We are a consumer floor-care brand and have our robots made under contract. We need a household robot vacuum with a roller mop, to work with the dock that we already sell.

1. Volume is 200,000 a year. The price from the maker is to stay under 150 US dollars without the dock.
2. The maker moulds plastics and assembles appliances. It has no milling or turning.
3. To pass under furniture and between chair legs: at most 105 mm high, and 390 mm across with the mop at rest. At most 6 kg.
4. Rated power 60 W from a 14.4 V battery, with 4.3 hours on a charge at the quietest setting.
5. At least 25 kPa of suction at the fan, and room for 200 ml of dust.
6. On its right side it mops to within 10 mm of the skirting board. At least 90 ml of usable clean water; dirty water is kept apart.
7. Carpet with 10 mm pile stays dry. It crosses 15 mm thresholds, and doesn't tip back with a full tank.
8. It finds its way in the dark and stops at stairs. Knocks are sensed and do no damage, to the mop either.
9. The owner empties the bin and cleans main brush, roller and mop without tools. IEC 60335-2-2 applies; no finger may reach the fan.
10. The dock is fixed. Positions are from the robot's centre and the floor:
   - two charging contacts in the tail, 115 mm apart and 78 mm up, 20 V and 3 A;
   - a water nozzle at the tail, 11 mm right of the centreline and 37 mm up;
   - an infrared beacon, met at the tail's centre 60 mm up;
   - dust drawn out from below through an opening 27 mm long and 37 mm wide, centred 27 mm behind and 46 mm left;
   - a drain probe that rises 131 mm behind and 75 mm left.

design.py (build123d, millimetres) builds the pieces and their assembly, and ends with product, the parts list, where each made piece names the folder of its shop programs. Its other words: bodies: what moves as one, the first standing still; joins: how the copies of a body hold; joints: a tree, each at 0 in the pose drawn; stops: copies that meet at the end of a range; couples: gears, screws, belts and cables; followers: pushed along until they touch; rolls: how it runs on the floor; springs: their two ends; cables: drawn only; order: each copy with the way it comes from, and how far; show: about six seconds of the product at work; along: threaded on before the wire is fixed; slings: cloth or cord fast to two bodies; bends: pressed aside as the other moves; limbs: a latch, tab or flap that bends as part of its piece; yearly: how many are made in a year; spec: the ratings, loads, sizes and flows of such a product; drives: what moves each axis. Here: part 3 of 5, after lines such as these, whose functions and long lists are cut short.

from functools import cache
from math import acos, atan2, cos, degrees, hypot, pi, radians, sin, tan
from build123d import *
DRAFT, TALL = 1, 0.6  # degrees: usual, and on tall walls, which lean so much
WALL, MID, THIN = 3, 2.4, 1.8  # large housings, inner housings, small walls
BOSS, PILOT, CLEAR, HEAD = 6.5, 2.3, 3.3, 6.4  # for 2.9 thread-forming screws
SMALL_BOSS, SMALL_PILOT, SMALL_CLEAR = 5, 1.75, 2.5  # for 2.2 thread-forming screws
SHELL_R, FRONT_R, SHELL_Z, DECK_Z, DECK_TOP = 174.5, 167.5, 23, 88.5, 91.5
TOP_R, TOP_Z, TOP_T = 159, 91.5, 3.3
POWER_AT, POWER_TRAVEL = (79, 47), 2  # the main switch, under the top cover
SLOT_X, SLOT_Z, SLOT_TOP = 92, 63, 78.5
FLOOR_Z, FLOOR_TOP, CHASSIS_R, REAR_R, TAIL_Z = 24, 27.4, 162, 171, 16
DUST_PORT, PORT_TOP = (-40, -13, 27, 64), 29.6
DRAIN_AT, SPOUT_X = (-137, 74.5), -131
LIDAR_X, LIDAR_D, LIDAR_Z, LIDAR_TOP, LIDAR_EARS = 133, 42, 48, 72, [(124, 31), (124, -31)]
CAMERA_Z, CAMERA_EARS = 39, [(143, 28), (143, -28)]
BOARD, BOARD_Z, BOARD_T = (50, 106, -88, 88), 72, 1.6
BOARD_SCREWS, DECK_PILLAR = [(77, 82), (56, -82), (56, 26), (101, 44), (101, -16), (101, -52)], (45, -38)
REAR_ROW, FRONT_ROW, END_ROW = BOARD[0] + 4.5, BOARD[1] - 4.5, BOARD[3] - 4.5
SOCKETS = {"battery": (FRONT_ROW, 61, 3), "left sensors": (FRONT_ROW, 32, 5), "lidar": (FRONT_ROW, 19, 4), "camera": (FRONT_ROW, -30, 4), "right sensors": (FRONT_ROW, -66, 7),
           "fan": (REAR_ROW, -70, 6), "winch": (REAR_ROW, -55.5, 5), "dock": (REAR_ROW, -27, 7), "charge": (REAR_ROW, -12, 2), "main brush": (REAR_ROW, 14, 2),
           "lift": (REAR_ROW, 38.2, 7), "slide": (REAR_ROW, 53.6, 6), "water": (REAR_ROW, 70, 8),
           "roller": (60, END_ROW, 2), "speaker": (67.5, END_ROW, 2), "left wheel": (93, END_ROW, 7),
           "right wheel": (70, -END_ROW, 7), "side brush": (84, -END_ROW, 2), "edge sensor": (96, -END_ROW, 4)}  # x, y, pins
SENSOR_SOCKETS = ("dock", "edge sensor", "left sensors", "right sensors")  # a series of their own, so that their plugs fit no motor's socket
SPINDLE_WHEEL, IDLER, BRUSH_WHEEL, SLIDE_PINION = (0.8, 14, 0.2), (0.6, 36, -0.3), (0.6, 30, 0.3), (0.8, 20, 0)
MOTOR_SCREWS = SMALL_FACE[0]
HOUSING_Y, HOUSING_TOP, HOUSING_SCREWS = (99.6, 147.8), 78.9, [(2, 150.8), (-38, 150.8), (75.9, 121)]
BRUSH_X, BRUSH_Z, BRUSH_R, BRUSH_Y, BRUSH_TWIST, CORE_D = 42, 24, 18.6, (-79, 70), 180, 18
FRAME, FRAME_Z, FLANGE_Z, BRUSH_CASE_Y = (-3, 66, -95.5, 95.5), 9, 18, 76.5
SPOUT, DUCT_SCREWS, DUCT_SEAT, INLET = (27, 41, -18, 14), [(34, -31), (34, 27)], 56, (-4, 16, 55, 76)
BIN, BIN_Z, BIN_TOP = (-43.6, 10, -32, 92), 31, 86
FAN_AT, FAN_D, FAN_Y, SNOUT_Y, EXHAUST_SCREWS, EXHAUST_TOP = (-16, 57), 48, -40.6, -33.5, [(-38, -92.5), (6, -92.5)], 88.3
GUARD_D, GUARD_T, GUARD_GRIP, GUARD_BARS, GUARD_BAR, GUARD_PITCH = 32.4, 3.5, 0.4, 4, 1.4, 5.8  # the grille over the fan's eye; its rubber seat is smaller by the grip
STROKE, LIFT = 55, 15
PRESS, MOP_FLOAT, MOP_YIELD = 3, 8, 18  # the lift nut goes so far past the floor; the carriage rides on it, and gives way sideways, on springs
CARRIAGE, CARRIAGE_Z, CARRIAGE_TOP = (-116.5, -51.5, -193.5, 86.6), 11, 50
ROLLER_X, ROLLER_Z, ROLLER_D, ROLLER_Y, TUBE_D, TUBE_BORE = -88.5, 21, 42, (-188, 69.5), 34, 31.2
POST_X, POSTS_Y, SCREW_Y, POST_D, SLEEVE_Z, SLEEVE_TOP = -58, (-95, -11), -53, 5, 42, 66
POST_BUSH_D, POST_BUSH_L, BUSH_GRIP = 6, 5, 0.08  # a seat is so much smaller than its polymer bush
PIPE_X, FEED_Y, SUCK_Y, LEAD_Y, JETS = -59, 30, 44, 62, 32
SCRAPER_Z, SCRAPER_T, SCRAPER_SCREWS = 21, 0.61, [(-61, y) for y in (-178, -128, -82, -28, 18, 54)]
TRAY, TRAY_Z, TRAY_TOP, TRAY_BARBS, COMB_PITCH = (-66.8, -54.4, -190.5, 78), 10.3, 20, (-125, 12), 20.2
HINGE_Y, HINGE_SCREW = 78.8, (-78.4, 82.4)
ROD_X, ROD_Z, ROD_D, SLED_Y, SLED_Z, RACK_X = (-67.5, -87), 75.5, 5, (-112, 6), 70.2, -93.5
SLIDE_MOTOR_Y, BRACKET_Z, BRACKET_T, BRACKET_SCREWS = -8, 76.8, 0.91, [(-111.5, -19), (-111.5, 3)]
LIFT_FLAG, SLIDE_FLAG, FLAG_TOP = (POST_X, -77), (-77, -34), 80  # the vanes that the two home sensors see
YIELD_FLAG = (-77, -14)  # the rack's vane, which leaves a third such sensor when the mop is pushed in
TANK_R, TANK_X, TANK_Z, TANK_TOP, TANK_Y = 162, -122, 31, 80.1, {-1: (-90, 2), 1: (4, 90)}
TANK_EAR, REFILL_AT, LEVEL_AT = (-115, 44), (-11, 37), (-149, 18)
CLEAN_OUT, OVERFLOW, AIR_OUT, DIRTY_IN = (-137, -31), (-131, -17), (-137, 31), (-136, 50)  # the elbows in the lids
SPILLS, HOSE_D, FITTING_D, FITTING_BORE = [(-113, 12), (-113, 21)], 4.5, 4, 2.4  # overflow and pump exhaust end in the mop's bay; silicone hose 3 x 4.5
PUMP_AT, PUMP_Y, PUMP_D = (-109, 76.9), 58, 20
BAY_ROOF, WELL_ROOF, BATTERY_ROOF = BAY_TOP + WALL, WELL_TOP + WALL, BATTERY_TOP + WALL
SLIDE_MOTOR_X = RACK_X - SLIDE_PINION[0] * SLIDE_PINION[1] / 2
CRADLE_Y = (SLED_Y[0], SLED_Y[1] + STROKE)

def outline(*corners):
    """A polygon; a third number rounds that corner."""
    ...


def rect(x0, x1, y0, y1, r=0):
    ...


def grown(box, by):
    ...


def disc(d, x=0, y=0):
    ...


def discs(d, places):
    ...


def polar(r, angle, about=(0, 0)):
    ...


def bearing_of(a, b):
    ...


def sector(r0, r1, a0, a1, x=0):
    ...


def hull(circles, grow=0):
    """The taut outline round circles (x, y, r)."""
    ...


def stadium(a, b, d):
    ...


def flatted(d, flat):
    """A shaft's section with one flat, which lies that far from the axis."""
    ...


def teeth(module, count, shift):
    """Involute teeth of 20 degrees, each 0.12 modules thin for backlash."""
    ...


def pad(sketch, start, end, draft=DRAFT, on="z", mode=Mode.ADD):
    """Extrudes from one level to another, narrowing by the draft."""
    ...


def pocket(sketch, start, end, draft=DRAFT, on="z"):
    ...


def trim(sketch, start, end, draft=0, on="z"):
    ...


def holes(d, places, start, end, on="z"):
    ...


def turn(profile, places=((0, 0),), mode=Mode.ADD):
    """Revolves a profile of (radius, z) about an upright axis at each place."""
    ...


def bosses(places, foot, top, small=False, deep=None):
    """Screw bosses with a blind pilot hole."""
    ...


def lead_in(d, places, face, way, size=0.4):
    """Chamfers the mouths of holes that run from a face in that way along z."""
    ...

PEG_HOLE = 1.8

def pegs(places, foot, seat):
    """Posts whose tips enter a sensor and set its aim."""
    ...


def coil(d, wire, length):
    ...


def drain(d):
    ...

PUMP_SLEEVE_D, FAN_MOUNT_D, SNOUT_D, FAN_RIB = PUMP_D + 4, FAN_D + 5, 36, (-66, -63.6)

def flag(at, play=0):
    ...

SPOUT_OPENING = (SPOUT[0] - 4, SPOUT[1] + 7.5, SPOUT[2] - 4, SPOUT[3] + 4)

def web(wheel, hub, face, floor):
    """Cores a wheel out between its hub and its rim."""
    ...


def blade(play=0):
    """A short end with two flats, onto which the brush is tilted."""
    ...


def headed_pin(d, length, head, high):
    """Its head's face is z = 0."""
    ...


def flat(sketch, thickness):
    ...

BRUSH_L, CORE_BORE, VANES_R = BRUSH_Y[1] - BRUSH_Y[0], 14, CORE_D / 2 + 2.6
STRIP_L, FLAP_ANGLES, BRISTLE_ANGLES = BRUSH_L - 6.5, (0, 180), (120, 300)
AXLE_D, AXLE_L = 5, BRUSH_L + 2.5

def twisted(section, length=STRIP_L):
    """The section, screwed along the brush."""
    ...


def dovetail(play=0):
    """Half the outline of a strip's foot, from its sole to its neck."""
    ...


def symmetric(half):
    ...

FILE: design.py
def make_brush_vanes():
    """Four dovetail grooves take the strips, which the idle plug's flange shuts in"""
    fin = outline((0, -1.6), (14, -1), (14, 1), (0, 1.6))
    section = (disc(2 * VANES_R) + [Rot(0, 0, a) * fin for a in (60, 240)]).face()
    with BuildPart() as vanes:
        add(twisted((section - [Rot(0, 0, a) * symmetric(dovetail(0.05)) for a in FLAP_ANGLES + BRISTLE_ANGLES]).face()))
        pad(disc(2 * VANES_R + 0.6), STRIP_L, BRUSH_L, 0)
        holes(CORE_D, [(0, 0)], 0, BRUSH_L)
    return vanes.part


def blade_profile():
    with BuildPart() as flap:
        add(twisted(symmetric([*dovetail(), (VANES_R + 1.2, 0.6), (BRUSH_R, 0.6)])))
    return flap.part


def strip_brush():
    with BuildPart() as strip:
        add(twisted(symmetric([*dovetail(), polar(BRUSH_R, 8), (BRUSH_R, 0.6)])))
    return strip.part


def make_brush_drive_plug():
    with BuildPart() as plug:
        turn([(0, -10), (CORE_BORE / 2 - 0.5, -10), (CORE_BORE / 2 - 0.13, -9.5), (CORE_BORE / 2 - 0.03, 0), (12, 0), (12, 1.3), (0, 1.3)])
        pocket(blade(0.25), 1.3, -3.5)
        holes(AXLE_D + 0.06, [(0, 0)], -10, -5.5)
        turn([(4, -10), (5.4, -10), (5.3, -5.5), (4.1, -5.5)], mode=Mode.SUBTRACT)
    return plug.part


def make_brush_idle_plug():
    with BuildPart() as plug:
        turn([(0, -1.3), (12, -1.3), (12, 0), (CORE_BORE / 2 - 0.03, 0), (CORE_BORE / 2 - 0.11, 7.5), (CORE_BORE / 2 - 0.5, 8), (5.4, 8), (5.3, 0.6), (4.1, 0.6), (4, 5), (0, 5)])
        holes(AXLE_D + 0.06, [(0, 0)], -1.3, 5)
    return plug.part


def make_brush_axle():
    return flat(disc(AXLE_D), AXLE_L)


def make_brush_end_cap():
    with BuildPart() as cap:
        pad(rect(-7.1, 7.1, FRAME_Z + 2.05 - BRUSH_Z, 6.9, 1), 0, 2.4, 0)
        pad(disc(9.4), 2.4, 7)
        holes(AXLE_D + 0.25, [(0, 0)], 0, 7)
    return cap.part


# ---------------------------------------------------------------- air path
def make_duct_boot():
    """A rolling fold: the bead on its flange is squeezed under the duct, its lip is stretched round the chamber's spout."""
    rim, low, top = SPOUT_OPENING, WELL_ROOF - 1.5, WELL_ROOF + 6
    at = lambda box, by, z: Pos(0, 0, z) * rect(*grown(box, by), 3 + by)
    with BuildPart() as boot:
        pad(rect(*grown(rim, 3), 3), WELL_ROOF, WELL_ROOF + 1.2, 0)
        pad(rect(*grown(rim, 1.2), 2.4) - rect(*grown(rim, 0.4), 1.6), WELL_ROOF + 1.2, WELL_ROOF + 2, 0)
        loft([at(rim, -0.3, WELL_ROOF), at(rim, -0.9, top)])
        loft([at(rim, -1, WELL_ROOF), at(rim, -1.55, top - 0.7)], mode=Mode.SUBTRACT)
        loft([at(SPOUT, 0.55, low), at(SPOUT, 1.1, top - 0.7)])
        loft([at(SPOUT, -0.8, low), at(SPOUT, -0.75, low + 1.3), at(SPOUT, 0.05, low + 2.5), at(SPOUT, 0.45, top)], ruled=True, mode=Mode.SUBTRACT)
    return boot.part


DUCT_MOUTH, DUCT_Z, DUCT_EAR, FOAM_T = BIN[1] + 1.7, WELL_ROOF + 1.5, 2.1, 3

# The gaskets' seats lean as the bin's walls do.
MOUTH = Location(Plane.YZ) * Pos((INLET[0] + INLET[1]) / 2, (INLET[2] + INLET[3]) / 2, DUCT_MOUTH) * Rot(DRAFT, 0, 0)
SNOUT = Pos(0, 0, SNOUT_Y - FAN_Y) * Rot(DRAFT, 0, 0)


def make_suction_duct():
    y0, y1, z0, z1 = INLET
    with BuildPart() as duct:
        pad(rect(*grown(SPOUT_OPENING, 1.8), 3), DUCT_Z, z1 + 3.4)
        pad(rect(y0 - 2.2, y1 + 2.2, z0 - 2.2, z1 + 2.2, 4), SPOUT_OPENING[0], DUCT_MOUTH - 0.5, on="x")
        pad(stadium(*DUCT_SCREWS, 9), DUCT_SEAT, DUCT_SEAT + DUCT_EAR, 0)
        pocket(rect(*grown(SPOUT_OPENING, -0.2), 1), DUCT_Z, z1 + 1.4)
        pocket(rect(*INLET, 2), DUCT_MOUTH - 0.5, SPOUT_OPENING[0] + 2, on="x")
        pocket(disc(60), 0, -2, 0, Plane(MOUTH))
        holes(SMALL_CLEAR, DUCT_SCREWS, DUCT_SEAT, DUCT_SEAT + DUCT_EAR)
    return duct.part


def frame_gasket(w, h, rim, thickness):
    return flat(rect(-w / 2 - rim, w / 2 + rim, -h / 2 - rim, h / 2 + rim, 3) - rect(-w / 2, w / 2, -h / 2, h / 2, 1.5), thickness)


def make_inlet_gasket():
    return frame_gasket(INLET[1] - INLET[0], INLET[3] - INLET[2], 3.2, FOAM_T)


def make_port_gasket():
    return frame_gasket(DUST_PORT[1] - DUST_PORT[0], DUST_PORT[3] - DUST_PORT[2], 3.2, 2)


def make_fan_gasket():
    return ring(SNOUT_D - 7.2, SNOUT_D, FOAM_T)


def make_filter_gasket():
    return frame_gasket(39.4, 44, 3.2, FOAM_T)


def make_lid_gasket():
    return flat(rect(*grown(BIN, 0.2), 4.2) - rect(*grown(BIN, -2.9), 1.2), 1.5)


BIN_MID, BIN_FLOOR, BIN_LID_Z, OUTLET_D = (BIN[0] + BIN[1]) / 2, BIN_Z + MID, BIN_TOP + 1, 26
FILTER_W, FILTER_H, FILTER_T, SCREEN_T = 46.6, 50.5, 18, 3
HOOKS_Y, CATCH_Z, LID_LATCH_Y, LID_LATCH_Z = (-8, 68), 78.9, 45, 71  # the lid tilts on two hooks at the rear, once its latch at the front is lifted
filter_face = lambda z: BIN[2] + MID + 2.1 + (BIN_TOP - z) * tan(radians(DRAFT))  # it leans with the bin's end wall


def bin_solid(inset=0):
    with BuildPart() as solid:
        pad(rect(*grown(BIN, -inset), 4 - inset), BIN_TOP, BIN_Z + inset)
    return solid.part


def make_dust_bin():
    x0, x1, y0, y1 = BIN
    with BuildPart() as box:
        add(bin_solid())
        chamfer(box.edges().group_by(Axis.Z)[0], 1.2)  # leads it in past the gaskets
        pad([rect(x0 - 0.9, x0 + 2, y - 5, y + 5) for y in HOOKS_Y], BIN_TOP, CATCH_Z, TALL)
        pad(rect(x1 - 2, x1 + 0.9, LID_LATCH_Y - 7, LID_LATCH_Y + 7), BIN_TOP, LID_LATCH_Z, TALL)
        add(bin_solid(MID), mode=Mode.SUBTRACT)
        rail = filter_face(BIN_FLOOR) + FILTER_T + SCREEN_T
        pad([rect(x - 3, x + 3, rail, rail + 1.8) for x in (x0 + 4.4, x1 - 4.4)], BIN_FLOOR, BIN_Z + 28, TALL)
        pocket(rect(*grown(DUST_PORT, -4), 2), BIN_Z, BIN_Z + MID, 0)
        pocket(rect(*INLET, 2), x1 - 3.5, x1 + 1, 0, "x")
        holes(OUTLET_D, [FAN_AT], y0 - 1, y0 + 3.5, "y")
    return box.part


def make_bin_lid():
    z, top, back = BIN_LID_Z, BIN_LID_Z + MID, filter_face(82) + FILTER_T + SCREEN_T
    hook = [(-0.5, top), (2.3, top), (2.3, z), (2.1, CATCH_Z - 1.5), (1, CATCH_Z - 1.5), (0.2, CATCH_Z - 0.3), (0.2, CATCH_Z), (1, CATCH_Z), (1, z), (-0.5, z)]
    catch = LID_LATCH_Z
    latch = [(-0.5, top), (2.5, top), (2.5, z), (2.2, catch - 1), (6, catch - 3.2), (6, catch - 4.6), (0.9, catch - 1.9), (0, catch - 0.4), (0, catch), (1, catch), (1, z), (-0.5, z)]  # flared for a fingertip
    wells = [rect(BIN_MID + side * 1.2, BIN_MID + side * 14, 18, 42, 3) for side in (1, -1)]
    with BuildPart() as lid:
        pad(rect(*grown(BIN, 0.2), 4.2), z, top, 0)
        pad(rect(*grown(BIN, -3), 1.2) - rect(*grown(BIN, -4.2), 0.5), z, BIN_TOP - 1.9, 0)
        for y in HOOKS_Y:
            pad(outline(*((BIN[0] - d, h) for d, h in hook)), y - 4, y + 4, 0, "y")
        pad(outline(*((BIN[1] + d, h) for d, h in latch)), LID_LATCH_Y - 6, LID_LATCH_Y + 6, 0, "y")
        for x in (BIN[0] + 6.6, BIN[1] - 6.6):  # press the filter's top on its gasket
            pad(rect(x - 0.9, x + 0.9, back, back + 4), z, 78.5, TALL)
            pocket(outline((back - 1, 83.7), (back - 1, 78), (back + 2.4, 78)), x - 1.2, x + 1.2, 0, "x")
        pad(rect(BIN_MID - 15.8, BIN_MID + 15.8, 16.2, 43.8, 4.8), z, top - 11)
        pocket(wells, top, top - 9.2)  # for finger and thumb
        pad(rect(BIN_MID - 1.2, BIN_MID + 1.2, 21, 39), top, TOP_Z - 0.2)  # the top cover keeps the bin down
    return lid.part


def make_filter_screen():
    """Keeps hair and fluff off the pleats. Its rim lies on the filter at z = 0."""
    w, h = FILTER_W / 2, FILTER_H / 2
    with BuildPart() as screen:
        pad(rect(-w, w, -h, h, 1), 0, SCREEN_T, 0)
        pocket(rect(1.6 - w, w - 1.6, 1.6 - h, h - 1.6), 0, SCREEN_T - 1.4, 0)
        pocket([rect(x - 0.6, x + 0.6, y - 6.7, y + 6.7) for x in (2.4 * k for k in range(-8, 9)) for y in (-15, 0, 15)], 0, SCREEN_T, 0)
    return screen.part


def make_bin_flap():
    """Hangs by its rear edge; the dock's suction opens it, the fan's shuts it."""
    return flat(rect(*grown(DUST_PORT, -0.8), 2), 1)


def make_flap_plate():
    """Bridges the bin's opening, so that the flap can't be sucked in."""
    x0, x1, y0, y1 = grown(DUST_PORT, -1.6)
    return flat(rect(x0 + 3, x1, y0, y1, 1.5), 1)


def make_fan_mount():
    """Along the fan's axis, from the fan's inlet face. It is stretched over the fan, and its snout carries the gasket."""
    r, snout, reach, seat = FAN_D / 2 - 0.6, SNOUT_D / 2, SNOUT_Y - FAN_Y + 0.5, (GUARD_D - GUARD_GRIP) / 2
    with BuildPart() as mount:
        turn([(r, -30), (FAN_MOUNT_D / 2, -30), (FAN_MOUNT_D / 2, 1.8, 1), (snout, 1.8), (snout, reach), (snout - 3.1, reach), (snout - 3.1, GUARD_T), (seat, GUARD_T), (seat, 0), (r, 0)])
        pocket(disc(60), 0, 2, 0, Plane(SNOUT))
        pad(rect(-2, 2, -FAN_MOUNT_D / 2 - 2, -r - 1), -30, 0, 0)  # keys it in the exhaust duct
    return mount.part


def make_fan_guard():
    """Keeps fingers out of the impeller while the bin is out. It lies on the fan's face, shut in by the mount."""
    r, w = GUARD_D / 2, GUARD_BAR / 2
    bars = [rect(x - w, x + w, -r, r) for x in (GUARD_PITCH * (k - (GUARD_BARS - 1) / 2) for k in range(GUARD_BARS))]
    with BuildPart() as guard:
        pad(disc(GUARD_D), 0, GUARD_T)
        chamfer(guard.edges().group_by(Axis.Z)[-1], 0.5)
        pocket(disc(GUARD_D - 2 * THIN) - bars, GUARD_T, 0)
    return guard.part


def exhaust_plan(i):
    return outline((-46.8 + i, -35.4 - i), (14.3 - i, -35.4 - i), (14.3 - i, -146.5 + i), (-14 - i, -146.5 + i), (-14 - i, -169.6 + i), (-46.8 + i, -163.6 + i))


def make_exhaust_duct():
    """A hood over the fan that leads its air across the wheel housing and down to the grille."""
    x, z = FAN_AT
    with BuildPart() as duct:
        pad(exhaust_plan(0), FLOOR_TOP, EXHAUST_TOP, TALL)
        pocket(exhaust_plan(2.6), FLOOR_TOP, EXHAUST_TOP - MID, TALL)
        pad(rect(x - 22, x + 22, *FAN_RIB), EXHAUST_TOP - MID, 74)
        pocket(disc(FAN_MOUNT_D - 0.8, *FAN_AT) + rect(x - 2.05, x + 2.05, z, EXHAUST_TOP - MID), FAN_RIB[0] - 1, FAN_RIB[1] + 1, 0, "y")
        pocket(rect(-43.4, 20, -148.3, -99.2), FLOOR_TOP, HOUSING_TOP + 0.1, TALL)
        pocket(rect(-43.6, -20, -175, -158), FLOOR_TOP, 68.5, TALL)
        pocket(outline((x - 21, FLOOR_TOP), (x + 21, FLOOR_TOP), (x + 20.6, z - 1.8), (x - 20.6, z - 1.8)) + hull([(x, z, SNOUT_D / 2 + 0.1), (x, z - 8, SNOUT_D / 2 + 0.25)]), -39, -34, 0, "y")
        pad(discs(8, EXHAUST_SCREWS), EXHAUST_TOP - MID, EXHAUST_TOP - 5)
        pocket(discs(5, EXHAUST_SCREWS), EXHAUST_TOP, EXHAUST_TOP - 3.4)
        holes(SMALL_CLEAR, EXHAUST_SCREWS, EXHAUST_TOP - 5, EXHAUST_TOP)
        pocket(rect(9, 16, FAN_LEAD_Y - 2.2, FAN_LEAD_Y + 2.2), EXHAUST_TOP, 81.5)
    return duct.part


FAN_LEAD_Y = -82


def make_battery_pad():
    return flat(rect(-15, 15, -60, 60, 2), 3)


def make_silencer_foam():
    return flat(rect(-13, 13, -20, 20, 1), 8)


SKIRT_X, SKIRT_TOP, BARB_Z = -68.5, 13.7, TRAY_TOP - 2.1
NUT_L, NUT_FLANGE, NUT_SCREWS = 8, 2, [(POST_X, SCREW_Y + side * 11.5) for side in (1, -1)]
NUT_FLOOR = CARRIAGE_TOP - NUT_L - MOP_FLOAT
FLOAT_SPRING = (8, 0.5, CARRIAGE_TOP - NUT_FLANGE - NUT_FLOOR)  # outside, wire, fitted length
CATCH_Y, CATCH_LEDGE, CATCH_ROOT, RECESS_TOP, GUTTER_Z = (-186, -180), 12.6, (-58, -164), 14.2, 17
CORNER = [(CARRIAGE[0], -186), (-108, CARRIAGE[2])]


def carriage_solid(inset=0):
    x0, x1, y0, y1 = CARRIAGE
    plan = outline((x1, y0), (x1, y1), (-91, y1), (-106, 75.9), (x0, 66.6), *CORNER)
    with BuildPart() as solid:
        pad(Face(plan.outer_wire().offset_2d(-inset, kind=Kind.INTERSECTION)) if inset else plan, SKIRT_TOP, CARRIAGE_TOP - inset, TALL)
        r, lean = 31 - inset, 0.2
        trim(outline((x0 + inset - lean, 0), (-40, 0), (-40, CARRIAGE_TOP - inset), (x0 + inset + 2 * lean, CARRIAGE_TOP - inset, r)), -200, 100, on="y")
    return solid.part, plan


def keyhole():
    half = [(8.2, SKIRT_TOP), (8.1, 33), (8.9, 33), (8.9, 36.5)]
    return outline(*((ROLLER_X + u, z) for u, z in half), *((ROLLER_X - u, z) for u, z in half[::-1]))


def nut_plan(d, x=0, y=0):
    return stadium((x, y - 2.4), (x, y + 2.4), d)


def carriage_windows():
    """In the front wall, for the tray's barbs and its latch."""
    return [*(rect(y - 4.3, y + 4.3, BARB_Z, TRAY_TOP + 1.2) for y in TRAY_BARBS), rect(CATCH_Y[0] - 0.5, CATCH_Y[1] + 0.5, CATCH_LEDGE, RECESS_TOP + 0.4)]

def make_carriage():
    x0, x1, y0, y1 = CARRIAGE
    roof, posts = CARRIAGE_TOP - MID, [(POST_X, y) for y in POSTS_Y]
    outer, plan = carriage_solid()
    with BuildPart() as carriage:
        add(outer)
        pad((plan & rect(SKIRT_X, 0, -200, 100)).face(), SKIRT_TOP, CARRIAGE_Z, 0)
        pad(rect(SKIRT_X, x1 - 0.5, y0 - 0.4, y0 + 1), SKIRT_TOP, 33.8, TALL)  # the panel beside the felt
        with BuildPart(mode=Mode.PRIVATE) as room:
            add(carriage_solid(MID)[0])
            pad(rect(SKIRT_X - 1, x1 - MID, y0 + MID, y1 - MID), SKIRT_TOP, CARRIAGE_Z, 0)
            # what stands in the room: inner rear wall, the end ribs that guide the tray, hinge cheeks and the tray's stops
            pocket(rect(-111.8, -110, -185, 66), 40, SKIRT_TOP - 1, TALL)
            pocket([rect(ROLLER_X - 6.8, TRAY[0] + 0.15, 73.9, 76), rect(-69.4, TRAY[0] + 0.15, y0, ROLLER_Y[0] - 0.3)], CARRIAGE_TOP, SKIRT_TOP - 1, TALL)
            pocket([rect(ROLLER_X + side * 4.2, ROLLER_X + side * 6.8, 75, y1) for side in (1, -1)], CARRIAGE_TOP, ROLLER_Z - 2.1, TALL)
            pocket([rect(x1 - 5.2, x1, y - 1, y + 1) for y in (-150, -35, 56)], CARRIAGE_TOP, TRAY_TOP + 0.1, TALL)
        add(room.part, mode=Mode.SUBTRACT)
        pocket(rect(ROLLER_X - 4.5, -75, 73, 76.6), SKIRT_TOP - 1, 27.5)
        pocket(hull([(HINGE_Y, ROLLER_Z, 2.1), (HINGE_Y, 12, 2.25)]), ROLLER_X - 7.3, ROLLER_X + 7.3, 0, "x")
        pad(discs(8.8, posts), roof, SLEEVE_Z)
        pad(discs(8.8, posts), CARRIAGE_TOP, SLEEVE_TOP, TALL)
        holes(POST_D + 0.4, posts[:1], SLEEVE_TOP, SLEEVE_Z)  # this post guides, in two bushes; the other only keeps the carriage from turning
        for end, way in ((SLEEVE_Z, 1), (SLEEVE_TOP, -1)):
            holes(POST_BUSH_D - BUSH_GRIP, posts[:1], end, end + way * POST_BUSH_L)
            lead_in(POST_BUSH_D - BUSH_GRIP, posts[:1], end, way, 0.3)
        pocket(stadium((POST_X, POSTS_Y[1] - 0.25), (POST_X, POSTS_Y[1] + 0.25), POST_D + 0.65), SLEEVE_TOP, SLEEVE_Z, TALL)
        pad(flag(LIFT_FLAG), CARRIAGE_TOP, FLAG_TOP - LIFT, TALL)
        pad(nut_plan(12, POST_X, SCREW_Y), roof, NUT_FLOOR - 1.8, TALL)  # the well in which the lift nut rides on its spring
        pad([stadium(p, (POST_X, SCREW_Y), SMALL_BOSS + 0.2) for p in NUT_SCREWS], roof, CARRIAGE_TOP - 7.6)
        pocket(nut_plan(8.8, POST_X, SCREW_Y), CARRIAGE_TOP, NUT_FLOOR, TALL)
        holes(4.6, [(POST_X, SCREW_Y)], NUT_FLOOR, NUT_FLOOR - 1.8)
        holes(SMALL_PILOT, NUT_SCREWS, CARRIAGE_TOP, CARRIAGE_TOP - 6.2)
        pad(discs(2.4, MANIFOLD_PEGS), roof, roof - 2, 3)
        bosses(SCRAPER_SCREWS, roof, SCRAPER_Z + SCRAPER_T, small=True, deep=6.5)
        pocket(discs(2.9, SCRAPER_SCREWS), CARRIAGE_TOP, SCRAPER_Z + 8.4, TALL)
        bosses([HINGE_SCREW], roof, SKIRT_TOP, small=True)
        pocket(disc(3.2, *HINGE_SCREW), CARRIAGE_TOP, SKIRT_TOP + 7, TALL)
        pad(disc(6.4, PIPE_X, SUCK_Y), roof, TRAY_Z + 3, TALL)  # the pipe that sucks the tray dry
        pad(rect(PIPE_X, x1 - 1.5, SUCK_Y - 2.2, SUCK_Y + 2.2), roof, TRAY_TOP + 0.3, TALL)
        pocket(disc(3.3, PIPE_X, SUCK_Y), TRAY_Z + 3, roof, TALL)
        holes(FITTING_D + 0.06, HOSE_TAILS, CARRIAGE_TOP, roof)
        pocket(rect(POST_X - 2.6, POST_X + 2.6, LEAD_Y - 3.3, LEAD_Y + 3.3, 0.8), roof - 0.5, CARRIAGE_TOP, 0)  # passes the roller motor's plug
        pocket(keyhole(), y0 - 1, y0 + 3.2, 0, "y")
        pocket(carriage_windows(), x1 - 2.8, x1 + 1, 0, "x")
    return carriage.part


def make_lift_nut():
    """Its top is z = 0. Its flange can't turn in the well; it lifts the carriage by the cap, and presses it down by the spring."""
    with BuildPart() as nut:
        pad(nut_plan(8.2), 0, -NUT_FLANGE, 0)
        pad(disc(6.8), -NUT_FLANGE, -NUT_L)
        holes(4, [(0, 0)], 0, -NUT_L)
    return nut.part


def make_float_spring():
    return coil(*FLOAT_SPRING)


def make_nut_cap():
    with BuildPart() as cap:
        pad(rect(POST_X - 4.6, POST_X + 4.6, NUT_SCREWS[1][1] - 3.2, NUT_SCREWS[0][1] + 3.2, 2), 0, BRACKET_T, 0)
        pocket([disc(4.8, POST_X, SCREW_Y), *discs(SMALL_CLEAR, NUT_SCREWS)], 0, BRACKET_T, 0)
    return cap.part


JET_X, JET_Y, LANE, FORKS = -81.5, (-181, 63), 2.6, 5
HOSE_TAILS, MANIFOLD_PEGS = [(PIPE_X, FEED_Y), (PIPE_X, SUCK_Y)], [(-70, -150), (-70, 55)]


def make_rinse_manifold():
    """Its grooves fork five times, so that the way to each jet is equally long. The last three forks are shallow, and meter
    the pump's pulses of 150 ml/min with about 2 kPa, seven times what starts a dry jet."""
    top, middle, span = CARRIAGE_TOP - MID, sum(JET_Y) / 2, (JET_Y[1] - JET_Y[0]) * JETS / (JETS - 1)
    lane = lambda level: JET_X + LANE * (FORKS - level)
    groove = lambda x0, x1, y0, y1, w=1: rect(*grown((x0, x1, y0, y1), w / 2))
    with BuildPart() as manifold:
        pad([rect(JET_X - 2.2, lane(0) + 2.2, JET_Y[0] - 2.2, JET_Y[1] + 2.2, 1), rect(lane(0), PIPE_X + 3.6, FEED_Y - 3.6, FEED_Y + 3.6, 1)], top, top - MID, 0)
        pocket([groove(lane(0), lane(0), middle, FEED_Y, 1.4), groove(lane(0), PIPE_X, FEED_Y, FEED_Y, 1.4), disc(FITTING_BORE, PIPE_X, FEED_Y)], top, top - 1.2, 0)
        forks = [middle]
        for level in range(1, FORKS + 1):
            x, reach = lane(level), span / 2 ** (level + 1)
            pocket([g for y in forks for g in (groove(x, x + LANE, y, y), groove(x, x, y - reach, y + reach))], top, top - (1.2 if level < 3 else 0.4), 0)
            forks = [y + side * reach for y in forks for side in (-1, 1)]
        holes(1, [(JET_X, y) for y in forks], top, top - MID)
        pocket([disc(2.5, *MANIFOLD_PEGS[1]), stadium(*((MANIFOLD_PEGS[0][0], MANIFOLD_PEGS[0][1] + v) for v in (-0.5, 0.5)), 2.5)], top, top - MID, 0)
    return manifold.part


SCRAPER, BLADE_L, BLADE_ANGLE, BLADE_RADIUS = (-65.9, -57.5, -186, 68), 4.1, 35, 0.8


def scraper_cuts():
    return [*discs(SMALL_CLEAR, SCRAPER_SCREWS), rect(PIPE_X - 3.4, SCRAPER[1] + 2, SUCK_Y - 3.6, SUCK_Y + 3.6, 1)]


def make_scraper():
    """Wrings the pile at its foremost line; the water runs down under the blade, and drips into the tray."""
    knee, front, y0, y1 = SCRAPER
    t, tip = SCRAPER_T, polar(BLADE_L, 180 - BLADE_ANGLE, (knee, 0))
    with BuildPart() as scraper:
        pad(outline((front, 0), (front, t), (knee + t * tan(radians(BLADE_ANGLE / 2)), t, BLADE_RADIUS), polar(t, 90 - BLADE_ANGLE, tip), tip, (knee, 0, BLADE_RADIUS + t)), y0, y1, 0, "y")
        pocket(scraper_cuts(), 0, t, 0)
    return scraper.part


TRAY_FLOOR, RECESS_END = TRAY_Z + 1.5, -161


def make_drip_tray():
    x0, x1, y0, y1 = TRAY
    comb, lip = [-157 + k * COMB_PITCH for k in range(12)], x0 - 1
    with BuildPart() as tray:
        pad(rect(*TRAY, 1.5), TRAY_TOP, TRAY_Z)
        pad(outline((x0 + 0.2, GUTTER_Z - 3), (lip, GUTTER_Z - 0.6), (lip, GUTTER_Z), (x0 + 1, GUTTER_Z), (x0 + 1, GUTTER_Z - 3)), ROLLER_Y[0] + 0.5, ROLLER_Y[1], 0, "y")  # reaches under the scraper's edge
        pad([rect(x0 - 1.7, x0 + 1, y - 0.65, y + 0.65) for y in comb], GUTTER_Z, TRAY_Z - 0.5, TALL)  # combs hair from the pile
        pad([rect(x0, x0 + 7, y - 0.55, y + 0.55) for y in comb[3:]], TRAY_Z + 0.5, TRAY_Z - 0.5, 0)
        pad([rect(x0 + 0.3, x1 - 0.3, y - 0.55, y + 0.55) for y in (RECESS_END + 0.8, comb[2])], TRAY_Z + 0.5, TRAY_Z - 0.5, 0)
        pad(rect(x0 + 2.3, x1 - 1.5, -158.3, -119, 0.8), TRAY_Z, TRAY_Z - 0.7, 0)
        barb = [(-0.8, CARRIAGE_Z), (0.3, CARRIAGE_Z), (0.38, BARB_Z), (1.1, BARB_Z + 0.7), (1.1, BARB_Z + 0.9), (0.38, TRAY_TOP), (-0.8, TRAY_TOP)]  # ramped both ways
        for y in TRAY_BARBS:
            pad(outline(*((x1 + u, z) for u, z in barb)), y - 4, y + 4, 0, "y")
        with BuildPart(mode=Mode.PRIVATE) as trough:
            pad(rect(*grown(TRAY, -1.4), 0.5), TRAY_TOP, TRAY_FLOOR)
            pocket(rect(x0, x1, y0, RECESS_END + 1.4), TRAY_Z, RECESS_TOP + 1.2)
            pad(outline((lip - 1, TRAY_TOP), (lip - 1, GUTTER_Z), (lip + 0.6, GUTTER_Z), (x0 + 2, GUTTER_Z - 1.2), (x0 + 2, TRAY_TOP)), ROLLER_Y[0] + 0.5, ROLLER_Y[1], 0, "y")
        add(trough.part, mode=Mode.SUBTRACT)
        pad(disc(5.8, *CATCH_ROOT), RECESS_TOP, TRAY_TOP - 1)
        pocket(rect(x0 + 1.4, x1 + 1, y0 + 1.4, RECESS_END), TRAY_Z, RECESS_TOP)  # for the latch, and the finger that works it
        holes(2.96, [CATCH_ROOT], RECESS_TOP, RECESS_TOP + 3.6)
    return tray.part


CATCH_FACE = TRAY[1] - 0.8


def make_release_button():
    """The tray's latch: a thumb pad on a spring arm, with a hook that lies on a ledge of the carriage."""
    (x, y), face, top, reach = CATCH_ROOT, CATCH_FACE, RECESS_TOP - 0.2, CARRIAGE[1] - MID + 0.7
    thumb = (face - 8.4, face, -187, -175)
    with BuildPart() as button:
        pad(rect(*thumb, 1), top, TRAY_Z - 1.3)
        pocket(rect(*grown(thumb, -1.4)), top, TRAY_Z + 0.1)
        pad(rect(face - 1.6, face, thumb[3] - 1, y), top, CARRIAGE_Z, 0)
        pad(rect(x - 2, face, y - 2.8, RECESS_END - 0.1, 0.6), RECESS_TOP, RECESS_TOP - 2, 0)
        turn([(0, RECESS_TOP), (1.5, RECESS_TOP), (1.5, RECESS_TOP + 3), (1.2, RECESS_TOP + 3.3), (0, RECESS_TOP + 3.3)], [CATCH_ROOT])
        pad(outline((face - 1, CATCH_LEDGE), (reach, CATCH_LEDGE), (reach, CATCH_LEDGE + 0.4), (reach - 0.8, top), (face - 1, top)), *CATCH_Y, 0, "y")
    return button.part


STRAINER_W, STRAINER_L, STRAINER_H, STRAINER_T, STRAINER_SLOT, STRAINER_PITCH = 9, 32, 4.8, 0.3, 0.6, 1.7
STRAINER_AT, STRAINER_DRAINS = ((TRAY[0] + TRAY[1]) / 2, SUCK_Y), (1.1, 2.9)  # its drains reach from and to so far over its feet


def strainer_cuts():
    """In its roof: slots, and a notch round the pipe."""
    slots = [rect(-3.3, 3.3, y - STRAINER_SLOT / 2, y + STRAINER_SLOT / 2, 0.2) for y in (side * (4.6 + STRAINER_PITCH * k) for side in (1, -1) for k in range(6))]
    return [*slots, stadium((STRAINER_AT[0] - PIPE_X, 0), (-9, 0), 6.2)]


def strainer_drains(low, high):
    """The slots in a leg."""
    return [rect(x - STRAINER_SLOT / 2, x + STRAINER_SLOT / 2, low, high, 0.2) for x in (STRAINER_PITCH * k for k in (-1.5, -0.5, 0.5, 1.5))]


def make_tray_strainer():
    """Stands over the pipe's mouth, and is rinsed with the tray. Its roof lies on z = 0, and its legs rise from it."""
    w, t, h = STRAINER_L / 2, STRAINER_T, STRAINER_H
    with BuildPart() as strainer:
        pad(outline((-w, h), (-w, 0, 2 * t), (w, 0, 2 * t), (w, h), (w - t, h), (w - t, t, t), (t - w, t, t), (t - w, h)), -STRAINER_W / 2, STRAINER_W / 2, 0, "x")
        pocket(strainer_cuts(), 0, t, 0)
        pocket(strainer_drains(h - STRAINER_DRAINS[1], h - STRAINER_DRAINS[0]), -w, w, 0, "y")
    return strainer.part


def make_rear_catch():
    with BuildPart() as catch:
        pad(rect(-2.5, 2.5, -4.5, 4.5, 0.6), 0, -1.5, 0)
        pad(rect(-1, 1, -4, 4), 0, 3, 0)
    return catch.part


def make_edge_pad():
    """Seen from the right, from the roller's axis."""
    corners = [(CARRIAGE[0] + 0.5, SKIRT_TOP), (CARRIAGE[0] + 0.5, 47.3, 30), (-54.2, 47.3), (-54.2, 34), (-69, 34), (-69, ROLLER_Z), (ROLLER_X, ROLLER_Z), (ROLLER_X, SKIRT_TOP)]
    return flat(Pos(-ROLLER_X, -ROLLER_Z) * ((outline(*corners) - disc(20, ROLLER_X, ROLLER_Z)) & rect(CORNER[1][0] + 0.3, 0, 0, 60)).face(), 1.5)


def make_corner_pad():
    """From the pad's foot at the carriage's corner, along the chamfer."""
    wire = Wire([Edge.make_line((0, 0), (-10.6, 0)), Edge.make_line((-10.6, 0), (-10.6, 4)), Edge.make_three_point_arc((-10.6, 4), (-7, 15.5), (0, 24)), Edge.make_line((0, 24), (0, 0))])
    return flat(Face(wire), 1.5)


COVER_Y = CARRIAGE[2] - 0.1


def make_roller_end_cover():
    """Seen from the right, from the roller's axis; z = 0 lies on the carriage's end."""
    low, r = SKIRT_TOP - 0.3 - ROLLER_Z, 19.5
    shield = (hull([(0, 0, r), (-22, low - 0.8, 0.8)]) & outline((-30, low), (0, low), (0, -0.3), (r - 0.3, -0.3), (r - 0.3, -30), (-30, -30))).face()
    with BuildPart() as cover:
        pad([shield, disc(19.4)], 0, 1.9, 0)
        pad((sector(r - 1.7, r, 200, 340) & rect(-30, 30, -30, low)).face(), 0, -4.6)
        pad(disc(15.8), 0, -6.2)
        for side in (1, -1):
            pad(outline(*((side * u, v) for u, v in ((6.6, 2), (7.8, 2), (7.8, 11.85), (8.6, 12.4), (8.6, 12.8), (7.6, 15.4), (6.6, 15.4)))), 0, -1.9, 0)
        pad(rect(-3, 3, 6, 9.7), 0, -3, 0)
        pad(rect(-3, 3, 6, 19), -3, -4.4, 0)  # lies behind the carriage's end wall
        holes(16.2, [(0, 0)], 1.9, 0.9)
        holes(10.96, [(0, 0)], 0.9, -5.1)  # seat of a 685 bearing
        lead_in(10.96, [(0, 0)], 0.9, -1, 0.3)
        holes(9, [(0, 0)], -5.1, -6.2)
    return cover.part


def make_bearing_cap():
    """A soft plug: its ring is 4% larger than the bearing's seat."""
    with BuildPart() as cap:
        turn([(0, 0), (4.5, 0), (4.5, -0.9), (5.5, -0.9), (5.7, -0.7), (5.7, 0), (8.13, 0), (8.13, 1.2, 0.3), (0, 1.2)])
    return cap.part


TUBE_L, PILE_L, PILE_T = ROLLER_Y[1] + 1.5 - ROLLER_Y[0], ROLLER_Y[1] - ROLLER_Y[0], (ROLLER_D - TUBE_D) / 2


def make_roller_tube():
    return flat(disc(TUBE_D) - disc(TUBE_BORE), TUBE_L)


def roller_pile():
    """A strip of microfibre plush, wound on as a helix of 54 pitch, so that its seam passes the scraper bit by bit."""
    return flat(disc(ROLLER_D) - disc(TUBE_D), PILE_L)


def make_roller_plug():
    r = TUBE_BORE / 2 - 0.03
    with BuildPart() as plug:
        turn([(0, -5.4), (2.2, -5.4), (2.51, -5.1), (2.51, -0.5), (3.3, -0.5), (3.4, 1.5), (r - 2, 1.5), (r - 1.9, 0), (r, 0), (r - 0.08, 7.5), (r - 0.5, 8), (r - 1.8, 8), (r - 2, 3.5), (1.1, 3.5), (1, -3.5), (0, -3.5)])
    return plug.part


def lobes(grow=0):
    return (disc(13 + 2 * grow) + [Rot(0, 0, 120 * k) * stadium((0, 0), (8.5, 0), 4 + 2 * grow) for k in range(3)]).face()


def make_roller_socket():
    with BuildPart() as socket:
        r = TUBE_BORE / 2 - 0.03
        turn([(0, 0), (r - 0.5, 0), (r, 0.5), (r, 3), (r - 1.8, 3), (r - 1.8, 2), (0, 2)])
        pad(lobes(2.1), 2, 11)
        pocket(lobes(0.4), 11, 2)
    return socket.part


COUPLING_L, COUPLING_BORE = 8, (3.97, 1.485)


def make_roller_coupling():
    """Of steel, since the shaft's small flat carries the roller's whole torque."""
    with BuildPart() as coupling:
        pad(lobes(), 0, COUPLING_L, 0)
        pocket(flatted(*COUPLING_BORE), 0, COUPLING_L, 0)
    return coupling.part


SLEEVE_Y, SLEEVE_L, COUPLING_Y = -15, 77, -28
KNUCKLE_Y = SLEEVE_Y + SLEEVE_L


def make_motor_sleeve():
    with BuildPart() as sleeve:
        turn([(2.4, -1), (3.98, -1), (3.98, -3), (5.4, -3), (5.5, 0), (14.2, 0), (14.9, SLEEVE_L), (13.4, SLEEVE_L), (12.7, 3), (3.6, 3), (3.6, 0.3), (2.4, 0.3)])
        holes(3.3, [(side * MOTOR_SCREWS / 2, 0) for side in (1, -1)], 0, 3)
    return sleeve.part


KNUCKLE_LEAD, KNUCKLE_SEAT, KNUCKLE_END, COLLAR_BEARING = (5.9, -3), 3.4, 8.5, (20, 27, 4)
COLLAR_END = ROLLER_Y[0] + TUBE_L - KNUCKLE_Y


def make_hinge_knuckle():
    """Closes the motor sleeve, carries the roller's 6704 bearing, and swings on two trunnions when the roller is taken off."""
    hinge, r, seat, end = HINGE_Y - KNUCKLE_Y, COLLAR_BEARING[0] / 2 + 0.02, KNUCKLE_SEAT, KNUCKLE_END
    with BuildPart() as knuckle:
        turn([(0, end - 1.8), (8.2, end - 1.8), (8.7, 0), (11.7, 0), (11.8, -3), (13.25, -3), (13.35, 0), (14.9, 0), (14.9, 1.6), (10.8, 1.6), (10.7, seat), (r, seat), (r, seat + 2.9), (r - 0.05, end - 0.6), (r - 0.5, end), (0, end)])
        pad(rect(-3.9, 3.9, -4, 4), end, hinge)
        pad(disc(4, 0, hinge), -7, 7, 0, "x")
        holes(3.2, [KNUCKLE_LEAD], end - 1.8, end)
        pocket(disc(4.2), end - 1.8, hinge - 1.8)
    return knuckle.part


def make_roller_collar():
    """Heights as in the knuckle. It is snapped over the bearing; the roller's tube is pushed over it, and sealed by it."""
    bore, r, seat, end = COLLAR_BEARING[1] / 2 - 0.05, TUBE_BORE / 2 + 0.1, KNUCKLE_SEAT, COLLAR_END
    back = seat + COLLAR_BEARING[2]
    with BuildPart() as collar:
        turn([(bore, seat - 1), (r - 0.7, seat - 1), (r, seat + 1), (r, end), (TUBE_D / 2, end), (TUBE_D / 2, end + 1.3), (12.8, end + 1.3), (12.8, back), (bore, back), (bore, seat), (bore - 0.25, seat - 0.2)])
    return collar.part


def make_hinge_cover():
    with BuildPart() as cover:
        pad(outline((-101, 76.4), (-69.2, 76.4), (-69.2, 79), (-57.5, 79), (-57.5, 84), (-69.2, 84), (-69.2, 86.5), (-90, 86.5, 10), (-101, 78.5)), SKIRT_TOP, SKIRT_TOP - 2.6, 0)
        pad([rect(ROLLER_X + side * 4.6, ROLLER_X + side * 6.4, HINGE_Y - 1.8, HINGE_Y + 1.8) for side in (1, -1)], SKIRT_TOP, ROLLER_Z - 2.15)
        holes(4.6, [HINGE_SCREW], SKIRT_TOP - 2.6, SKIRT_TOP - 2.1)
        holes(SMALL_CLEAR, [HINGE_SCREW], SKIRT_TOP - 2.1, SKIRT_TOP)
    return cover.part


# ---------------------------------------------------------------- slide and lift
SLED_T, WORM_SCREWS, POST_TOP, POST_SEAT, BUSH_D, BUSH_L, EYE_L = 2.4, 14, 87.6, POST_D - 0.02, 7, 6, 8
SLED_TOP, SLED_BACK, DOME_Z = SLED_Z + SLED_T, ROD_X[1] + 4.6, SLEEVE_TOP + LIFT
EYES_Y, BUSHES_Y, RACK_Y = (SLED_Y[0], SLED_Y[1] - EYE_L), (SLED_Y[0], SLED_Y[1] - BUSH_L), (-68, SLED_Y[1] - EYE_L)
YIELD_SPRING = (7.2, 0.7, RACK_Y[0] - SLED_Y[0] - EYE_L)  # outside, wire, fitted length
HOME_Z, HOME_EAR, HOME_PEG = SLED_TOP + 3.2, (-8, 0), (0, 3.6)  # a home sensor's seat, and its screw and peg from the vane's place
HOMES = [((SLIDE_FLAG[0], SLIDE_FLAG[1] - STROKE), 90), (LIFT_FLAG, -90), (YIELD_FLAG, -90)]
at_homes = lambda p: [polar(hypot(*p), angle + bearing_of((0, 0), p), at) for at, angle in HOMES]
worm_screws = lambda x, y: [(x, y + side * WORM_SCREWS / 2) for side in (1, -1)]


def rack():
    """Teeth toward -x, with a gap where the pinion's tooth stands."""
    m = SLIDE_PINION[0]
    pitch, flank = pi * m, lambda depth: pi * m / 4 - 0.06 * m + depth * tan(radians(20))
    centres = [SLIDE_MOTOR_Y + pitch * (k + 0.5) for k in range(-24, 2)]
    edge = [(RACK_X + depth, y + side * flank(depth)) for y in centres for side, depth in ((-1, 1.25 * m), (-1, -m), (1, -m), (1, 1.25 * m))]
    return outline((RACK_X + 2, edge[0][1]), *edge, (RACK_X + 2, edge[-1][1]))


RACK_EYES = [(RACK_Y[0], RACK_Y[0] + 4), (RACK_Y[1] - 4, RACK_Y[1]), (YIELD_FLAG[1] - 10, YIELD_FLAG[1] - 6)]  # the last carries the vane


def make_slide_rack():
    """Rides on the rear rod. It pulls the sled in by its end, and pushes it out through the spring; its finger stops the spring's travel."""
    root, x, top = RACK_X + 1.25 * SLIDE_PINION[0], ROD_X[1], SLED_Z + 4.8
    with BuildPart() as piece:
        pad([rack(), rect(root, x - 3.9, SLED_Y[0] + EYE_L + MOP_YIELD, RACK_Y[1])], SLED_Z, top, 0)
        pad(rect(root, SLED_BACK - 0.2, *RACK_Y), SLED_Z, SLED_TOP - 0.2, 0)
        pad([rect(x - 4.4, SLED_BACK - 0.2, *ends) for ends in RACK_EYES], SLED_Z, ROD_Z + 4.2, TALL)
        (u, v), (y0, y1) = YIELD_FLAG, RACK_EYES[2]
        pad(outline((SLED_BACK - 1, y0), (u + 1, y0), (u + 1, v + 2), (u - 1, v + 2), (u - 1, y1), (SLED_BACK - 1, y1)), SLED_TOP + 0.5, FLAG_TOP, TALL)
        holes(ROD_D + 0.2, [(x, ROD_Z)], *RACK_Y, "y")
    return piece.part


def make_yield_spring():
    return coil(*YIELD_SPRING)


def make_sled():
    posts, top, (x, y) = [(POST_X, v) for v in POSTS_Y], SLED_TOP, SLIDE_FLAG
    with BuildPart() as sled:
        pad([rect(SLED_BACK, POST_X + 7, *SLED_Y, 1.5), *(rect(ROD_X[1], ROD_X[0], v, v + EYE_L) for v in EYES_Y)], SLED_Z, top, 0)
        pad([rect(u - 5.2, u + 5.2, v, v + EYE_L, 0.6) for u in ROD_X for v in EYES_Y], SLED_Z, ROD_Z + 5.1)
        pad([rect(ROD_X[1], ROD_X[0], v + 2.8, v + EYE_L - 2.8) for v in EYES_Y], top, ROD_Z + 3)
        holes(ROD_D + 0.6, [(u, ROD_Z) for u in ROD_X], *SLED_Y, "y")
        for v in BUSHES_Y:
            holes(BUSH_D - BUSH_GRIP, [(u, ROD_Z) for u in ROD_X], v, v + BUSH_L, "y")
        turn([(0, top), (6.5, top), (6.3, DOME_Z + 2, 1), (4.3, DOME_Z + 2), (4.2, POST_TOP), (0, POST_TOP)], posts)  # hoods, into which the carriage's sleeves rise
        pocket(discs(9.9, posts), SLED_Z, DOME_Z, 2)
        holes(POST_SEAT, posts, DOME_Z, POST_TOP)
        pad(discs(SMALL_BOSS + 0.2, at_homes(HOME_EAR)), top, HOME_Z, 2)
        pegs(at_homes(HOME_PEG), top, HOME_Z)
        pocket(discs(SMALL_PILOT + 0.25, at_homes(HOME_EAR)), HOME_Z, SLED_Z)
        pocket([disc(6, POST_X, SCREW_Y), *discs(2.3, worm_screws(POST_X, SCREW_Y)), flag(LIFT_FLAG, 0.7), rect(x - 1.7, x + 1.7, y - STROKE - 2.7, y + 2.7)], SLED_Z, top, 0)
    return sled.part


def make_slide_pinion():
    with BuildPart() as gear:
        pad(teeth(*SLIDE_PINION), 0, 4.5, 0)
        web(SLIDE_PINION, 3.7, 4.5, 3)
        pocket(flatted(3.96, 1.48), 0, 4.5, 0)
    return gear.part


ROD_END, CLAMP_T, CLAMP_W = 11.3, 2.6, ROD_X[0] - ROD_X[1] + 6
ROD_L = CRADLE_Y[1] - CRADLE_Y[0] + 2 * ROD_END


def make_guide_rod():
    return flat(disc(ROD_D), ROD_L)


def make_rod_clamp():
    """About its screw, from the top of the rods; the skirt is at +y."""
    with BuildPart() as clamp:
        pad(rect(-CLAMP_W / 2, CLAMP_W / 2, -7.3, 5.9, 1), 0, CLAMP_T, 0)
        pad(rect(-CLAMP_W / 2, CLAMP_W / 2, ROD_END - 7.4, 5.9), 0, -4)
        holes(CLEAR, [(0, 0)], 0, CLAMP_T)
    return clamp.part


POST_L = POST_TOP - SLEEVE_Z + PRESS
LIFT_POST = (POST_D, POST_L, 7.5, 1.6)


def make_lift_post():
    """Its head is the carriage's lower stop; a knurl holds its tip in the sled."""
    return headed_pin(*LIFT_POST)


BRACKET_HOLES = [(6, (0, 0)), *((2.3, at) for at in worm_screws(0, 0)), *((SMALL_CLEAR, (x - SLIDE_MOTOR_X, y - SLIDE_MOTOR_Y)) for x, y in BRACKET_SCREWS)]
BRACKET = (-14, 6.5, -15, 15)


def make_motor_bracket():
    with BuildPart() as bracket:
        pad(rect(*BRACKET, 2), 0, BRACKET_T, 0)
        pocket([disc(d, *at) for d, at in BRACKET_HOLES], 0, BRACKET_T, 0)
    return bracket.part


# ---------------------------------------------------------------- water
LID_TOP, SPOUT_AT, SPOUT_BORE, SPOUT_FUNNEL = TANK_TOP + MID, (SPOUT_X, DRAIN_AT[1]), 7, 2
VALVE_SEAT, VALVE_LIFT, VALVE_BORE, DRAIN_SPRING = FLOOR_Z + 5, 3, 4.4, (4.8, 0.4, 9.6)  # the spring: outside, wire, fitted length
POPPET_TOP = VALVE_SEAT + 1.4


def tank_plan(side, inset=0):
    return (disc(2 * (TANK_R - inset)) & rect(-170, TANK_X - inset, TANK_Y[side][0] + inset, TANK_Y[side][1] - inset)).face()


def tank(side):
    pad(tank_plan(side), TANK_TOP, TANK_Z, TALL)
    if side < 0:
        pad(disc(5.5, *REFILL_AT), -159.5, -168.5, on="x")
    else:
        pad(disc(10.6, *SPOUT_AT), TANK_Z, FLOOR_Z)
    pocket(tank_plan(side, THIN), TANK_TOP, TANK_Z + THIN, TALL)


def make_clean_tank():
    with BuildPart() as piece:
        tank(-1)
        holes(2.6, [REFILL_AT], -157, -170, "x")
    return piece.part


def make_dirty_tank():
    with BuildPart() as piece:
        tank(1)
        holes(SPOUT_BORE, [SPOUT_AT], FLOOR_Z, TANK_Z + THIN)
        lead_in(SPOUT_BORE, [SPOUT_AT], TANK_Z + THIN, -1, SPOUT_FUNNEL)  # lets grit past the lifted poppet
    return piece.part


def tank_lid(side, dips):
    """With its ear, a seat for the level sensor, and sockets for two elbows, each on a pipe down to a height."""
    ear = (TANK_EAR[0], side * TANK_EAR[1])
    pad([tank_plan(side), stadium(ear, (TANK_X - 3, ear[1]), 7)], LID_TOP, TANK_TOP, 0)
    pad(tank_plan(side, THIN + 0.2) - tank_plan(side, THIN + 1.4), TANK_TOP, TANK_TOP - 2, 0)
    for at, dip in dips:
        pad(disc(7.4, *at), TANK_TOP, dip, TALL)
        pocket(disc(FITTING_BORE + 0.3 + 0.02 * (LID_TOP - dip), *at), dip, LID_TOP, TALL)
        pocket(disc(FITTING_D + 0.14, *at), LID_TOP, LID_TOP - 3.6, TALL)
    holes(8, [(LEVEL_AT[0], side * LEVEL_AT[1])], TANK_TOP, LID_TOP)
    holes(4.6, [ear], LID_TOP - 0.4, LID_TOP)
    holes(SMALL_CLEAR, [ear], TANK_TOP, LID_TOP)


def make_clean_tank_lid():
    with BuildPart() as lid:
        tank_lid(-1, [(CLEAN_OUT, TANK_Z + 3.6), (OVERFLOW, TANK_TOP - 2.4)])
    return lid.part


def make_dirty_tank_lid():
    """The tank is airtight: a pump draws air from it, and the waste water follows without passing the pump."""
    seat = POPPET_TOP + DRAIN_SPRING[2]
    with BuildPart() as lid:
        tank_lid(1, [(DIRTY_IN, TANK_TOP - 14), (AIR_OUT, TANK_TOP - 2.4)])
        pad(Pos(*SPOUT_AT) * cross(6.6, 2.2), TANK_TOP, seat, TALL)  # backs the drain's spring, and stops the poppet
        pad(disc(4.3, *SPOUT_AT), TANK_TOP, POPPET_TOP + 1.2 + VALVE_LIFT, TALL)
    return lid.part


def cross(width, web):
    return (rect(-width / 2, width / 2, -web / 2, web / 2) + rect(-web / 2, web / 2, -width / 2, width / 2)).face()


def make_drain_valve():
    """A rubber plug, whose top is the poppet's seat."""
    with BuildPart() as valve:
        pad(drain(15.3), 20.4, FLOOR_Z, 0)
        pad([disc(13, DRAIN_AT[0] - 5.5, DRAIN_AT[1]), rect(-135.5, -134, DRAIN_AT[1] - 5, DRAIN_AT[1] + 5)], 20.4, 19.2, 0)
        pad(disc(7.5, *SPOUT_AT), FLOOR_Z, VALVE_SEAT - 0.6, 0)
        pad(disc(7.5, *SPOUT_AT), VALVE_SEAT - 0.6, VALVE_SEAT, 35)
        holes(VALVE_BORE, [SPOUT_AT], VALVE_SEAT, 20.4)
    return valve.part


def make_drain_poppet():
    """About its axis. The dock's probe lifts it by its fluted stem."""
    with BuildPart() as poppet:
        turn([(0, VALVE_SEAT), (3.1, VALVE_SEAT), (3.1, POPPET_TOP), (1.8, POPPET_TOP), (1.6, POPPET_TOP + 1.2), (0, POPPET_TOP + 1.2)])
        pad(cross(VALVE_BORE - 0.3, 1.1), VALVE_SEAT, 20.8, TALL)
    return poppet.part


def make_drain_spring():
    return coil(*DRAIN_SPRING)


def make_pump_sleeve():
    """Its flat back is squeezed under the deck."""
    back = DECK_Z + 0.3 - PUMP_AT[1]
    return flat((disc(PUMP_SLEEVE_D) & rect(-15, 15, -15, 9)) + rect(-9, 9, 0, back, 1) - disc(PUMP_D - 0.5), 30)


# ---------------------------------------------------------------- main board
BATTERY_PINS_X = 92


def socket_pin(name, pin):
    """Where a socket's pin stands, and the way that its row runs. JST VH, lying, for the battery; XH for charging and main brush; ZH for the 3.3 V sensors; PH for the rest."""
    x, y, count = SOCKETS[name]
    pitches = {"battery": 3.96, "charge": 2.5, "main brush": 2.5, **dict.fromkeys(SENSOR_SOCKETS, 1.5)}
    pitch, angle = pitches.get(name, 2), {REAR_ROW: 90, FRONT_ROW: 270}.get(x, 0 if y > 0 else 180)
    if name == "battery":
        x, angle = BATTERY_PINS_X, 90
    return *polar(pitch * (pin - (count + 1) / 2), angle, (x, y)), angle


def make_main_board():
    with BuildPart() as board:
        pad(rect(*BOARD, 3), 0, BOARD_T, 0)
        holes(3.2, BOARD_SCREWS, 0, BOARD_T)
        holes(1.5, [polar(4.1, a, POWER_AT) for a in (90, 270)], 0, BOARD_T)  # for the main switch's feet
    return board.part


SINK_FINS, SINK_L = [5.6 * k for k in range(-3, 4)], 44
SINK_SECTION = [(-17.8, 0), (17.8, 0), *[p for x in SINK_FINS[::-1] for p in ((x + 1, 3), (x + 1, 10), (x - 1, 10), (x - 1, 3))][1:-1]]


def make_heat_sink():
    return flat(outline(*SINK_SECTION), SINK_L)


# ---------------------------------------------------------------- bought pieces, to their outer sizes
def revolved(profile):
    with BuildPart() as piece:
        turn(profile)
    return piece.part


def pan_screw(d, length, head, high, tip):
    with BuildPart() as screw:
        turn([(0, -length), (tip[0] / 2, -length), (d / 2, tip[1] - length), (d / 2, 0), (head / 2, 0), (head / 2, 0.55 * high), (0.32 * head, high), (0, high)])
        pocket((rect(-0.25 * head, 0.25 * head, -0.3, 0.3) + rect(-0.3, 0.3, -0.25 * head, 0.25 * head)).face(), high, 0.45 * high, 0)
    return screw.part


def dowel(d, length):
    c = d / 10
    return revolved([(0, 0), (d / 2 - c, 0), (d / 2, c), (d / 2, length - c), (d / 2 - c, length), (0, length)])


def ring(bore, d, width):
    return flat(disc(d) - disc(bore), width)


def ball_bearing(bore, d, width, split):
    return ring(bore, split, width), ring(split + 0.1, d, width)


def can_motor(d, length, screw, tail, face):
    """Its face is z = 0, with a pilot, two tapped holes, and a cap for the leads or the encoder."""
    pitch, boss, high, shaft = face
    with BuildPart() as motor:
        turn([(0, -length - tail[1]), (tail[0] / 2, -length - tail[1]), (tail[0] / 2, -length), (d / 2, -length, 0.8), (d / 2, 0, 0.8), (boss / 2, 0), (boss / 2, high), (0, high)])
        holes(screw, [(side * pitch / 2, 0) for side in (1, -1)], 0, -4)
        holes(shaft + 0.1, [(0, 0)], high, -12)
    return motor.part


def output_shaft(length, flat_length):
    with BuildPart() as shaft:
        pad(disc(4), -8, length - flat_length, 0)
        pad(flatted(4, 1.5), length - flat_length, length, 0)
    return shaft.part


def worm_gearmotor():
    """Output on +z from its face at z = 0; can and encoder lie along +y."""
    with BuildPart() as motor:
        pad(rect(-6, 6, -10, 10, 1), 0, -10.6, 0)
        pad((disc(12, 0, -5.3) & rect(-7, 7, -10.3, -0.3)).face(), 10, 26, 0, "y")
        pad(rect(-6, 6, -10.3, -0.3, 1), 26, 31, 0, "y")
        holes(2, worm_screws(0, 0), 0, -4)
        holes(4.1, [(0, 0)], 0, -8.1)
    return motor.part


def fan_case():
    with BuildPart() as fan:
        turn([(13, 0), (FAN_D / 2, 0), (FAN_D / 2, -32), (16, -36), (16, -46), (0, -46), (0, -26), (2.1, -26), (2.1, -13), (20, -13), (20, -3), (13, -2)])
        holes(4, [polar(19.5, 45 * k + 22) for k in range(8)], -13, -40)
    return fan.part


def fan_impeller():
    with BuildPart() as impeller:
        turn([(0, -25.9), (2, -25.9), (2, -12.5), (18.5, -12.5), (18.5, -11.5), (4, -8), (0, -4)])
        pad([Rot(0, 0, 40 * k) * outline((5, -0.4), (18, 3), (17.9, 3.8), (5, 0.4)) for k in range(9)], -12, -4, 0)
    return impeller.part

def with_ear(body, z0, z1, ears, ear_z, toward, peg=None):
    """A sensor's box, with ears for 2.2 screws, and a hole for the peg that aims it."""
    with BuildPart() as sensor:
        pad(body, z0, z1, 0)
        pad([stadium(ear, end, 6) for ear, end in zip(ears, toward)], ear_z, ear_z + 1.5, 0)
        holes(SMALL_CLEAR, ears, ear_z, ear_z + 1.5)
        if peg:
            holes(PEG_HOLE, [peg], z0, z0 + 1.6)
    return sensor.part


def lidar_base():
    with BuildPart() as base:
        add(with_ear(disc(LIDAR_D - 1, LIDAR_X), LIDAR_Z, SLOT_Z - 0.5, LIDAR_EARS, LIDAR_Z, [(LIDAR_X - 4, y / 2) for _, y in LIDAR_EARS]))
        holes(12.1, [(LIDAR_X, 0)], SLOT_Z, SLOT_Z - 8)
    return base.part


def lidar_head():
    with BuildPart() as head:
        turn([(0, SLOT_Z - 7.9), (6, SLOT_Z - 7.9), (6, SLOT_Z), (LIDAR_D / 2, SLOT_Z), (LIDAR_D / 2, LIDAR_TOP, 0.8), (0, LIDAR_TOP)])
        holes(5, [(y, (SLOT_Z + LIDAR_TOP) / 2) for y in (-4, 4)], LIDAR_D / 2 - 2, LIDAR_D, "x")
    return head.part


def camera_module():
    with BuildPart() as camera:
        add(with_ear(rect(154.3, 160.5, -27, 27, 1), CAMERA_Z, 58, CAMERA_EARS, CAMERA_Z, [(156.5, y * 0.82) for _, y in CAMERA_EARS]))
        pad([disc(d, y, 49) for d, y in ((9, 0), (6, 20), (6, -20))], 160.5, 161.7, 0, "x")
    return camera.part
